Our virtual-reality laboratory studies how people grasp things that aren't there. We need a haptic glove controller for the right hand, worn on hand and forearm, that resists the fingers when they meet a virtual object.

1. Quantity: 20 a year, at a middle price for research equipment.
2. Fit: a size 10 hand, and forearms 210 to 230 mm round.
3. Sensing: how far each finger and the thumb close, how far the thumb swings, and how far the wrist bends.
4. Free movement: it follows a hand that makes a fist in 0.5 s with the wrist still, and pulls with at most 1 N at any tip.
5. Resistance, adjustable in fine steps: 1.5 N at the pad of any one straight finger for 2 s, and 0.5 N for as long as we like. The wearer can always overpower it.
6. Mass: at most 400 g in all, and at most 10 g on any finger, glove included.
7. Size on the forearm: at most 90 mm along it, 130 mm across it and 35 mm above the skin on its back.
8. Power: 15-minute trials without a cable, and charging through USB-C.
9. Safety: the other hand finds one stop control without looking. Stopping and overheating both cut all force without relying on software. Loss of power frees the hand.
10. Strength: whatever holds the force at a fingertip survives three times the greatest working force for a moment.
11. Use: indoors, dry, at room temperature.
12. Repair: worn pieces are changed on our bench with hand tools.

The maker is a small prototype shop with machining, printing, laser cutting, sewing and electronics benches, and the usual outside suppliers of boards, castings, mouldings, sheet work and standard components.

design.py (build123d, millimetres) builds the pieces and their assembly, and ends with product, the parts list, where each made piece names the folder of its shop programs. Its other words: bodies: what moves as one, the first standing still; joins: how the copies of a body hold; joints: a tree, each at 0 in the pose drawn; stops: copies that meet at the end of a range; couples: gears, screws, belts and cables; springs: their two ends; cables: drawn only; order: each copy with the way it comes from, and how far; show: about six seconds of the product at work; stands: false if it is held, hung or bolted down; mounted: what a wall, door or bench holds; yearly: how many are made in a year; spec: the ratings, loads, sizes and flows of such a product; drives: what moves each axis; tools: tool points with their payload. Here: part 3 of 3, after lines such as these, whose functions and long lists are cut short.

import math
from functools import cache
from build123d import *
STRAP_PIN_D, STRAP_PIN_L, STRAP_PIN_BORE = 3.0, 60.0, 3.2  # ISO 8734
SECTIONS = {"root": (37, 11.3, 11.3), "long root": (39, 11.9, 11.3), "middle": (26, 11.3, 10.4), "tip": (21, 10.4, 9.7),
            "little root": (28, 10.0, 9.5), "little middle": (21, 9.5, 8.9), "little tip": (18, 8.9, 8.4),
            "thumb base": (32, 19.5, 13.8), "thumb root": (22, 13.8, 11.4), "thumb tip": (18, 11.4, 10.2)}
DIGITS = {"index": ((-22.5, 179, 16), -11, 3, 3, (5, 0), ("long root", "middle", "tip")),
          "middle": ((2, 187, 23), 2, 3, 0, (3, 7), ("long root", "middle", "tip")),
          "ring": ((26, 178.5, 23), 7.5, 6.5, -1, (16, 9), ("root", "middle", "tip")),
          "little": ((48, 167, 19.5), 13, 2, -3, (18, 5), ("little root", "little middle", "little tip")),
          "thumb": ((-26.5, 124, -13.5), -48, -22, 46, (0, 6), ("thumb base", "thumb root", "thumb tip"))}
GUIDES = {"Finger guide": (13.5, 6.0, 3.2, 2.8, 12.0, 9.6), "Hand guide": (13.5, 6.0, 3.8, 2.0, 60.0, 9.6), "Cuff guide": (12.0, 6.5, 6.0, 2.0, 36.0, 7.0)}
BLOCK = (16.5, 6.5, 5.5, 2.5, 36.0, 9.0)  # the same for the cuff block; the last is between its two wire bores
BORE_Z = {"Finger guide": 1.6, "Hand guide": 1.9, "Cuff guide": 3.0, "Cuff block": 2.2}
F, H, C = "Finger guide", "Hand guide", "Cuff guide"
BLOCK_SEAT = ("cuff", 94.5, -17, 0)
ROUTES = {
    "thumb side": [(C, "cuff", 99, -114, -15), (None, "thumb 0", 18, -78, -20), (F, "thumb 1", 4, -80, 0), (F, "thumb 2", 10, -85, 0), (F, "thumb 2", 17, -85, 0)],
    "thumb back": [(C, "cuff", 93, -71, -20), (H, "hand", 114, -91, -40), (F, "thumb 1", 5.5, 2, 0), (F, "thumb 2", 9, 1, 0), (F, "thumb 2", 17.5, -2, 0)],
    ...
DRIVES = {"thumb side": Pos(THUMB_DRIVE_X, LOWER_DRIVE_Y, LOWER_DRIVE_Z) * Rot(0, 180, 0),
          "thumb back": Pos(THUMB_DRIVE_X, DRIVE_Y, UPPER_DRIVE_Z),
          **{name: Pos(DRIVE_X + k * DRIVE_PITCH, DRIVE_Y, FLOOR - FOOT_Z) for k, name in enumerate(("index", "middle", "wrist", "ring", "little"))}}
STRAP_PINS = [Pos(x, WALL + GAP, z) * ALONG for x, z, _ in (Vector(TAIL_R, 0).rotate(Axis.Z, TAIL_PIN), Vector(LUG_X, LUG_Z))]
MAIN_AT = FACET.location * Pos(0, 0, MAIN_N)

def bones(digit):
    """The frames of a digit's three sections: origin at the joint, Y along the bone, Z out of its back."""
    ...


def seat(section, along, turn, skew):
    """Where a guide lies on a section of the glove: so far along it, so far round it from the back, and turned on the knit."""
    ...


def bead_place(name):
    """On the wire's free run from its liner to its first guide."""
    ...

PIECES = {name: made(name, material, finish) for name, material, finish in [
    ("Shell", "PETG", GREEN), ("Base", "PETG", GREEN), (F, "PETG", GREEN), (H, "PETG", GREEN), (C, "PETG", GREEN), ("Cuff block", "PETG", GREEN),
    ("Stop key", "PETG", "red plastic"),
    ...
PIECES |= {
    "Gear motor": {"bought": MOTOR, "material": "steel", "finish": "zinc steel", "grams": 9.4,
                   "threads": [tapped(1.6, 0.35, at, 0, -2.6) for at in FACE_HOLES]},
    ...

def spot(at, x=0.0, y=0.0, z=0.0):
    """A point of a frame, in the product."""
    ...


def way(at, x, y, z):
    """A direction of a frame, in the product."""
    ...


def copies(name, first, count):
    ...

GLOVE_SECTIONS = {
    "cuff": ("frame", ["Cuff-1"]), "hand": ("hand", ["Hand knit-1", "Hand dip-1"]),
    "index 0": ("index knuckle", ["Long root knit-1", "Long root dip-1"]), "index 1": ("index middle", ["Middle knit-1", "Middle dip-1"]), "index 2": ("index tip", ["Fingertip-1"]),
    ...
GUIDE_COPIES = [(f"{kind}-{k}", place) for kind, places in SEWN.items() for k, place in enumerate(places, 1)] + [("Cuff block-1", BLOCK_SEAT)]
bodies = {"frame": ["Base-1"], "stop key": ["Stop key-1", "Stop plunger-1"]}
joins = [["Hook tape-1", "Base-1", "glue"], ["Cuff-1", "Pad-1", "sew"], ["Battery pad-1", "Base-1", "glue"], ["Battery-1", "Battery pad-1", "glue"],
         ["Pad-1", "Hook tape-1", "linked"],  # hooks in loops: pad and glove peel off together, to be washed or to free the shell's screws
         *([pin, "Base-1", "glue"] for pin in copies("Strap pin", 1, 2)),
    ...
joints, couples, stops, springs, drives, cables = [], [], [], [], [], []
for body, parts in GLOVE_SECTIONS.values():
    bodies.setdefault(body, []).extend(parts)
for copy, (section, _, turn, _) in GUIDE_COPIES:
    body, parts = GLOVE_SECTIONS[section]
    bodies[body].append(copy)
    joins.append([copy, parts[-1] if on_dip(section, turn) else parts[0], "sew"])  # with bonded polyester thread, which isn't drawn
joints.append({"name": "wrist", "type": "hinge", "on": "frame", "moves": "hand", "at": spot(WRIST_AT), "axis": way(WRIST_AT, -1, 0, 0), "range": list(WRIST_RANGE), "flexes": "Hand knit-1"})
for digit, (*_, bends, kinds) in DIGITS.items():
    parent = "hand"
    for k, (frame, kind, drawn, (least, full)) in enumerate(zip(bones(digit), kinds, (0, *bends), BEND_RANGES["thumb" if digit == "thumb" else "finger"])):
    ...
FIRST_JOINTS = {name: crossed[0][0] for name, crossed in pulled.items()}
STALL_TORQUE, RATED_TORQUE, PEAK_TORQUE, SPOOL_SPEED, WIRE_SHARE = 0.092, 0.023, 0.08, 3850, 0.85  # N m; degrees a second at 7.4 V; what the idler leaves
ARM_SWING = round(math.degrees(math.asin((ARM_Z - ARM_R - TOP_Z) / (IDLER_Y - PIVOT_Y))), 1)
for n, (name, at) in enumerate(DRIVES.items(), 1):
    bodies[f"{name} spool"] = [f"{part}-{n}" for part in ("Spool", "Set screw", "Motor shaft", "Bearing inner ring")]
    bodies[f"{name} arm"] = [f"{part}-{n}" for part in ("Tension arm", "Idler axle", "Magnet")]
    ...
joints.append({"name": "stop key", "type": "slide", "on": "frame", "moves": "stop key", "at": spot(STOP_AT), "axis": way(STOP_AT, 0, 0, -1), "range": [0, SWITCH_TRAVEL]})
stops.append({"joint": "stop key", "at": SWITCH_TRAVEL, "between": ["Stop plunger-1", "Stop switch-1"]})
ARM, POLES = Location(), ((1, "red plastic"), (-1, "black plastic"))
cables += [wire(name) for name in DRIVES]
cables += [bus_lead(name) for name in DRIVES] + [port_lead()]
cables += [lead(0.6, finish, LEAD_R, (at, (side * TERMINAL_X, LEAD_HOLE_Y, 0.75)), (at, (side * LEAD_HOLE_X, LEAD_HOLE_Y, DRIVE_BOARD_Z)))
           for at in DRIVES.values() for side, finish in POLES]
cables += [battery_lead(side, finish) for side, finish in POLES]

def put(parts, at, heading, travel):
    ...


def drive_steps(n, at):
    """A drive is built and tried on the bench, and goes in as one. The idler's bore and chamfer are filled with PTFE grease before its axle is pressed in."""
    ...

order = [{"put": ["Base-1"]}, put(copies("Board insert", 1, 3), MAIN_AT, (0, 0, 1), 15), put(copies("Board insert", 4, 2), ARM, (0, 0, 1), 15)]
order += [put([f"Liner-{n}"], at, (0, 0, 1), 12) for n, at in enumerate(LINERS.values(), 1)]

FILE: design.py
for n in (1, 2, 7, 6, 5, 4, 3):
    name, at = list(DRIVES.items())[n - 1]
    order += [drive_steps(n, at), put([f"@drive {n}"], ARM, (-1, 0, 0) if name.startswith("thumb") else (0, 0, 1), 30), put(copies("Housing screw", 2 * n + 6, 2), at, (0, 1, 0), 30)]
order += [put(["Battery pad-1"], ARM, (0, 0, 1), 20), put(["Battery-1"], ARM, (0, 0, 1), 25),
          put(["Main board-1"], MAIN_AT, (0, 0, 1), 25), put(copies("Board screw", 1, 3), MAIN_AT, (0, 0, 1), 20),
          {"group": "port", "steps": [{"put": ["Port board-1"]}, put(["Stop switch-1", "Stop plunger-1"], ARM, (0, 0, 1), 10), put(["Stop key-1"], ARM, (1, 0, 0), 8)]},
          put(["@port"], ARM, (0, 0, 1), 20), put(copies("Board screw", 4, 2), ARM, (0, 0, 1), 20),
          {"group": "shell", "steps": [{"put": ["Shell-1"]}, put(copies("Shell insert", 1, 4), ARM, (0, 0, -1), 20)]}, put(["@shell"], ARM, (0, 0, 1), 80),
          put([*copies("Shell screw", 1, 3), "Corner screw-1"], ARM, (0, 0, -1), 35), put(copies("Strap pin", 1, 2), ARM, (0, -1, 0), 65),
          put(["Hook tape-1"], ARM, (0, -1, 0), 60),
          {"group": "strap", "steps": [{"put": ["Strap-1"]}, put(["Hook tab-1"], ARM, (0, 1, 0), 55)]}, {"put": ["@strap"], "in_place": "threaded"},
          {"group": "glove", "steps": [{"put": [part for _, parts in GLOVE_SECTIONS.values() for part in parts]},
                                       *(put([copy], seat(*place), (0, 0, 1), 8) for copy, place in GUIDE_COPIES), put(["Pad-1"], ARM, (0, -1, 0), 25)]},
          put(["@glove"], ARM, (0, 1, 0), 85)]
order += [put([f"Stop bead-{n}"], bead_place(name), (0, 0, 1), 4) for n, name in enumerate(DRIVES, 1)]


def grip(**parts):
    """The first joints' angles for so much of each route's travel."""
    firsts = ((FIRST_JOINTS[name.replace("_", " ")], part) for name, part in parts.items())
    return {joint["name"]: round(part * joint["range"][1]) for joint, part in firsts}


def tension(angle):
    return {f"{name} arm": angle for name in DRIVES}


# The last guide of a route holds three times the wire's greatest pull, briefly, and a spool its motor's stall torque.
# The lug's pin takes twice the hand's 40 N on the strap, and the cuff block the turn of two wires at their greatest pull
LOADS = [{"on": copy, "newtons": 45, "way": way(seat(*place), 0, -1, 0), "at": spot(seat(*place), 0, GUIDES[F][1] / 2, BORE_Z[F])}
         for copy, place in GUIDE_COPIES if place == ROUTES["index"][-1][1:]] + [
    {"joint": "index spool", "newton_metres": STALL_TORQUE}, {"on": "Strap pin-2", "newtons": 80, "way": [0, 0, -1], "at": spot(STRAP_PINS[1], z=STRAP_PIN_L / 2)},
    {"on": "Cuff block-1", "newtons": 18, "way": way(seat(*BLOCK_SEAT), 1, 0, 1), "at": spot(seat(*BLOCK_SEAT), 0, -BLOCK[1] / 2, BORE_Z["Cuff block"])}]

product = {
    "name": "Haptic VR glove controller",
    "yearly": 20,  # a laboratory's prototype
    "pieces": PIECES, "bodies": bodies, "joins": joins, "joints": joints, "stops": stops, "couples": couples, "springs": springs, "drives": drives, "cables": cables, "order": order,
    "tools": [{"on": GLOVE_SECTIONS[f"{digit} 2"][1][0], "at": spot(bones(digit)[2], 0, SECTIONS[kinds[2]][0], -SECTIONS[kinds[2]][2]), "payload_kg": 0}  # it resists; it lifts nothing
              for digit, (*_, kinds) in DIGITS.items()],
    "show": [{"move": grip(index=0.5, middle=0.55, ring=0.55, little=0.55, thumb_back=0.5, thumb_side=0.5), "seconds": 1.5},
             {"move": tension(ARM_SWING), "seconds": 0.4},
             {"move": grip(index=0, middle=0, ring=0, little=0, thumb_back=0, thumb_side=0) | tension(0), "seconds": 1.1},
             {"move": grip(middle=0.75, ring=0.75, little=0.75, wrist=0.5), "seconds": 1.5},
             {"move": grip(middle=0, ring=0, little=0, wrist=0), "seconds": 1.5}],
    "spec": {"grams": 350, "volts": 7.4, "loads": LOADS},
    "stands": False, "mounted": ["Pad-1"]}  # worn on the forearm
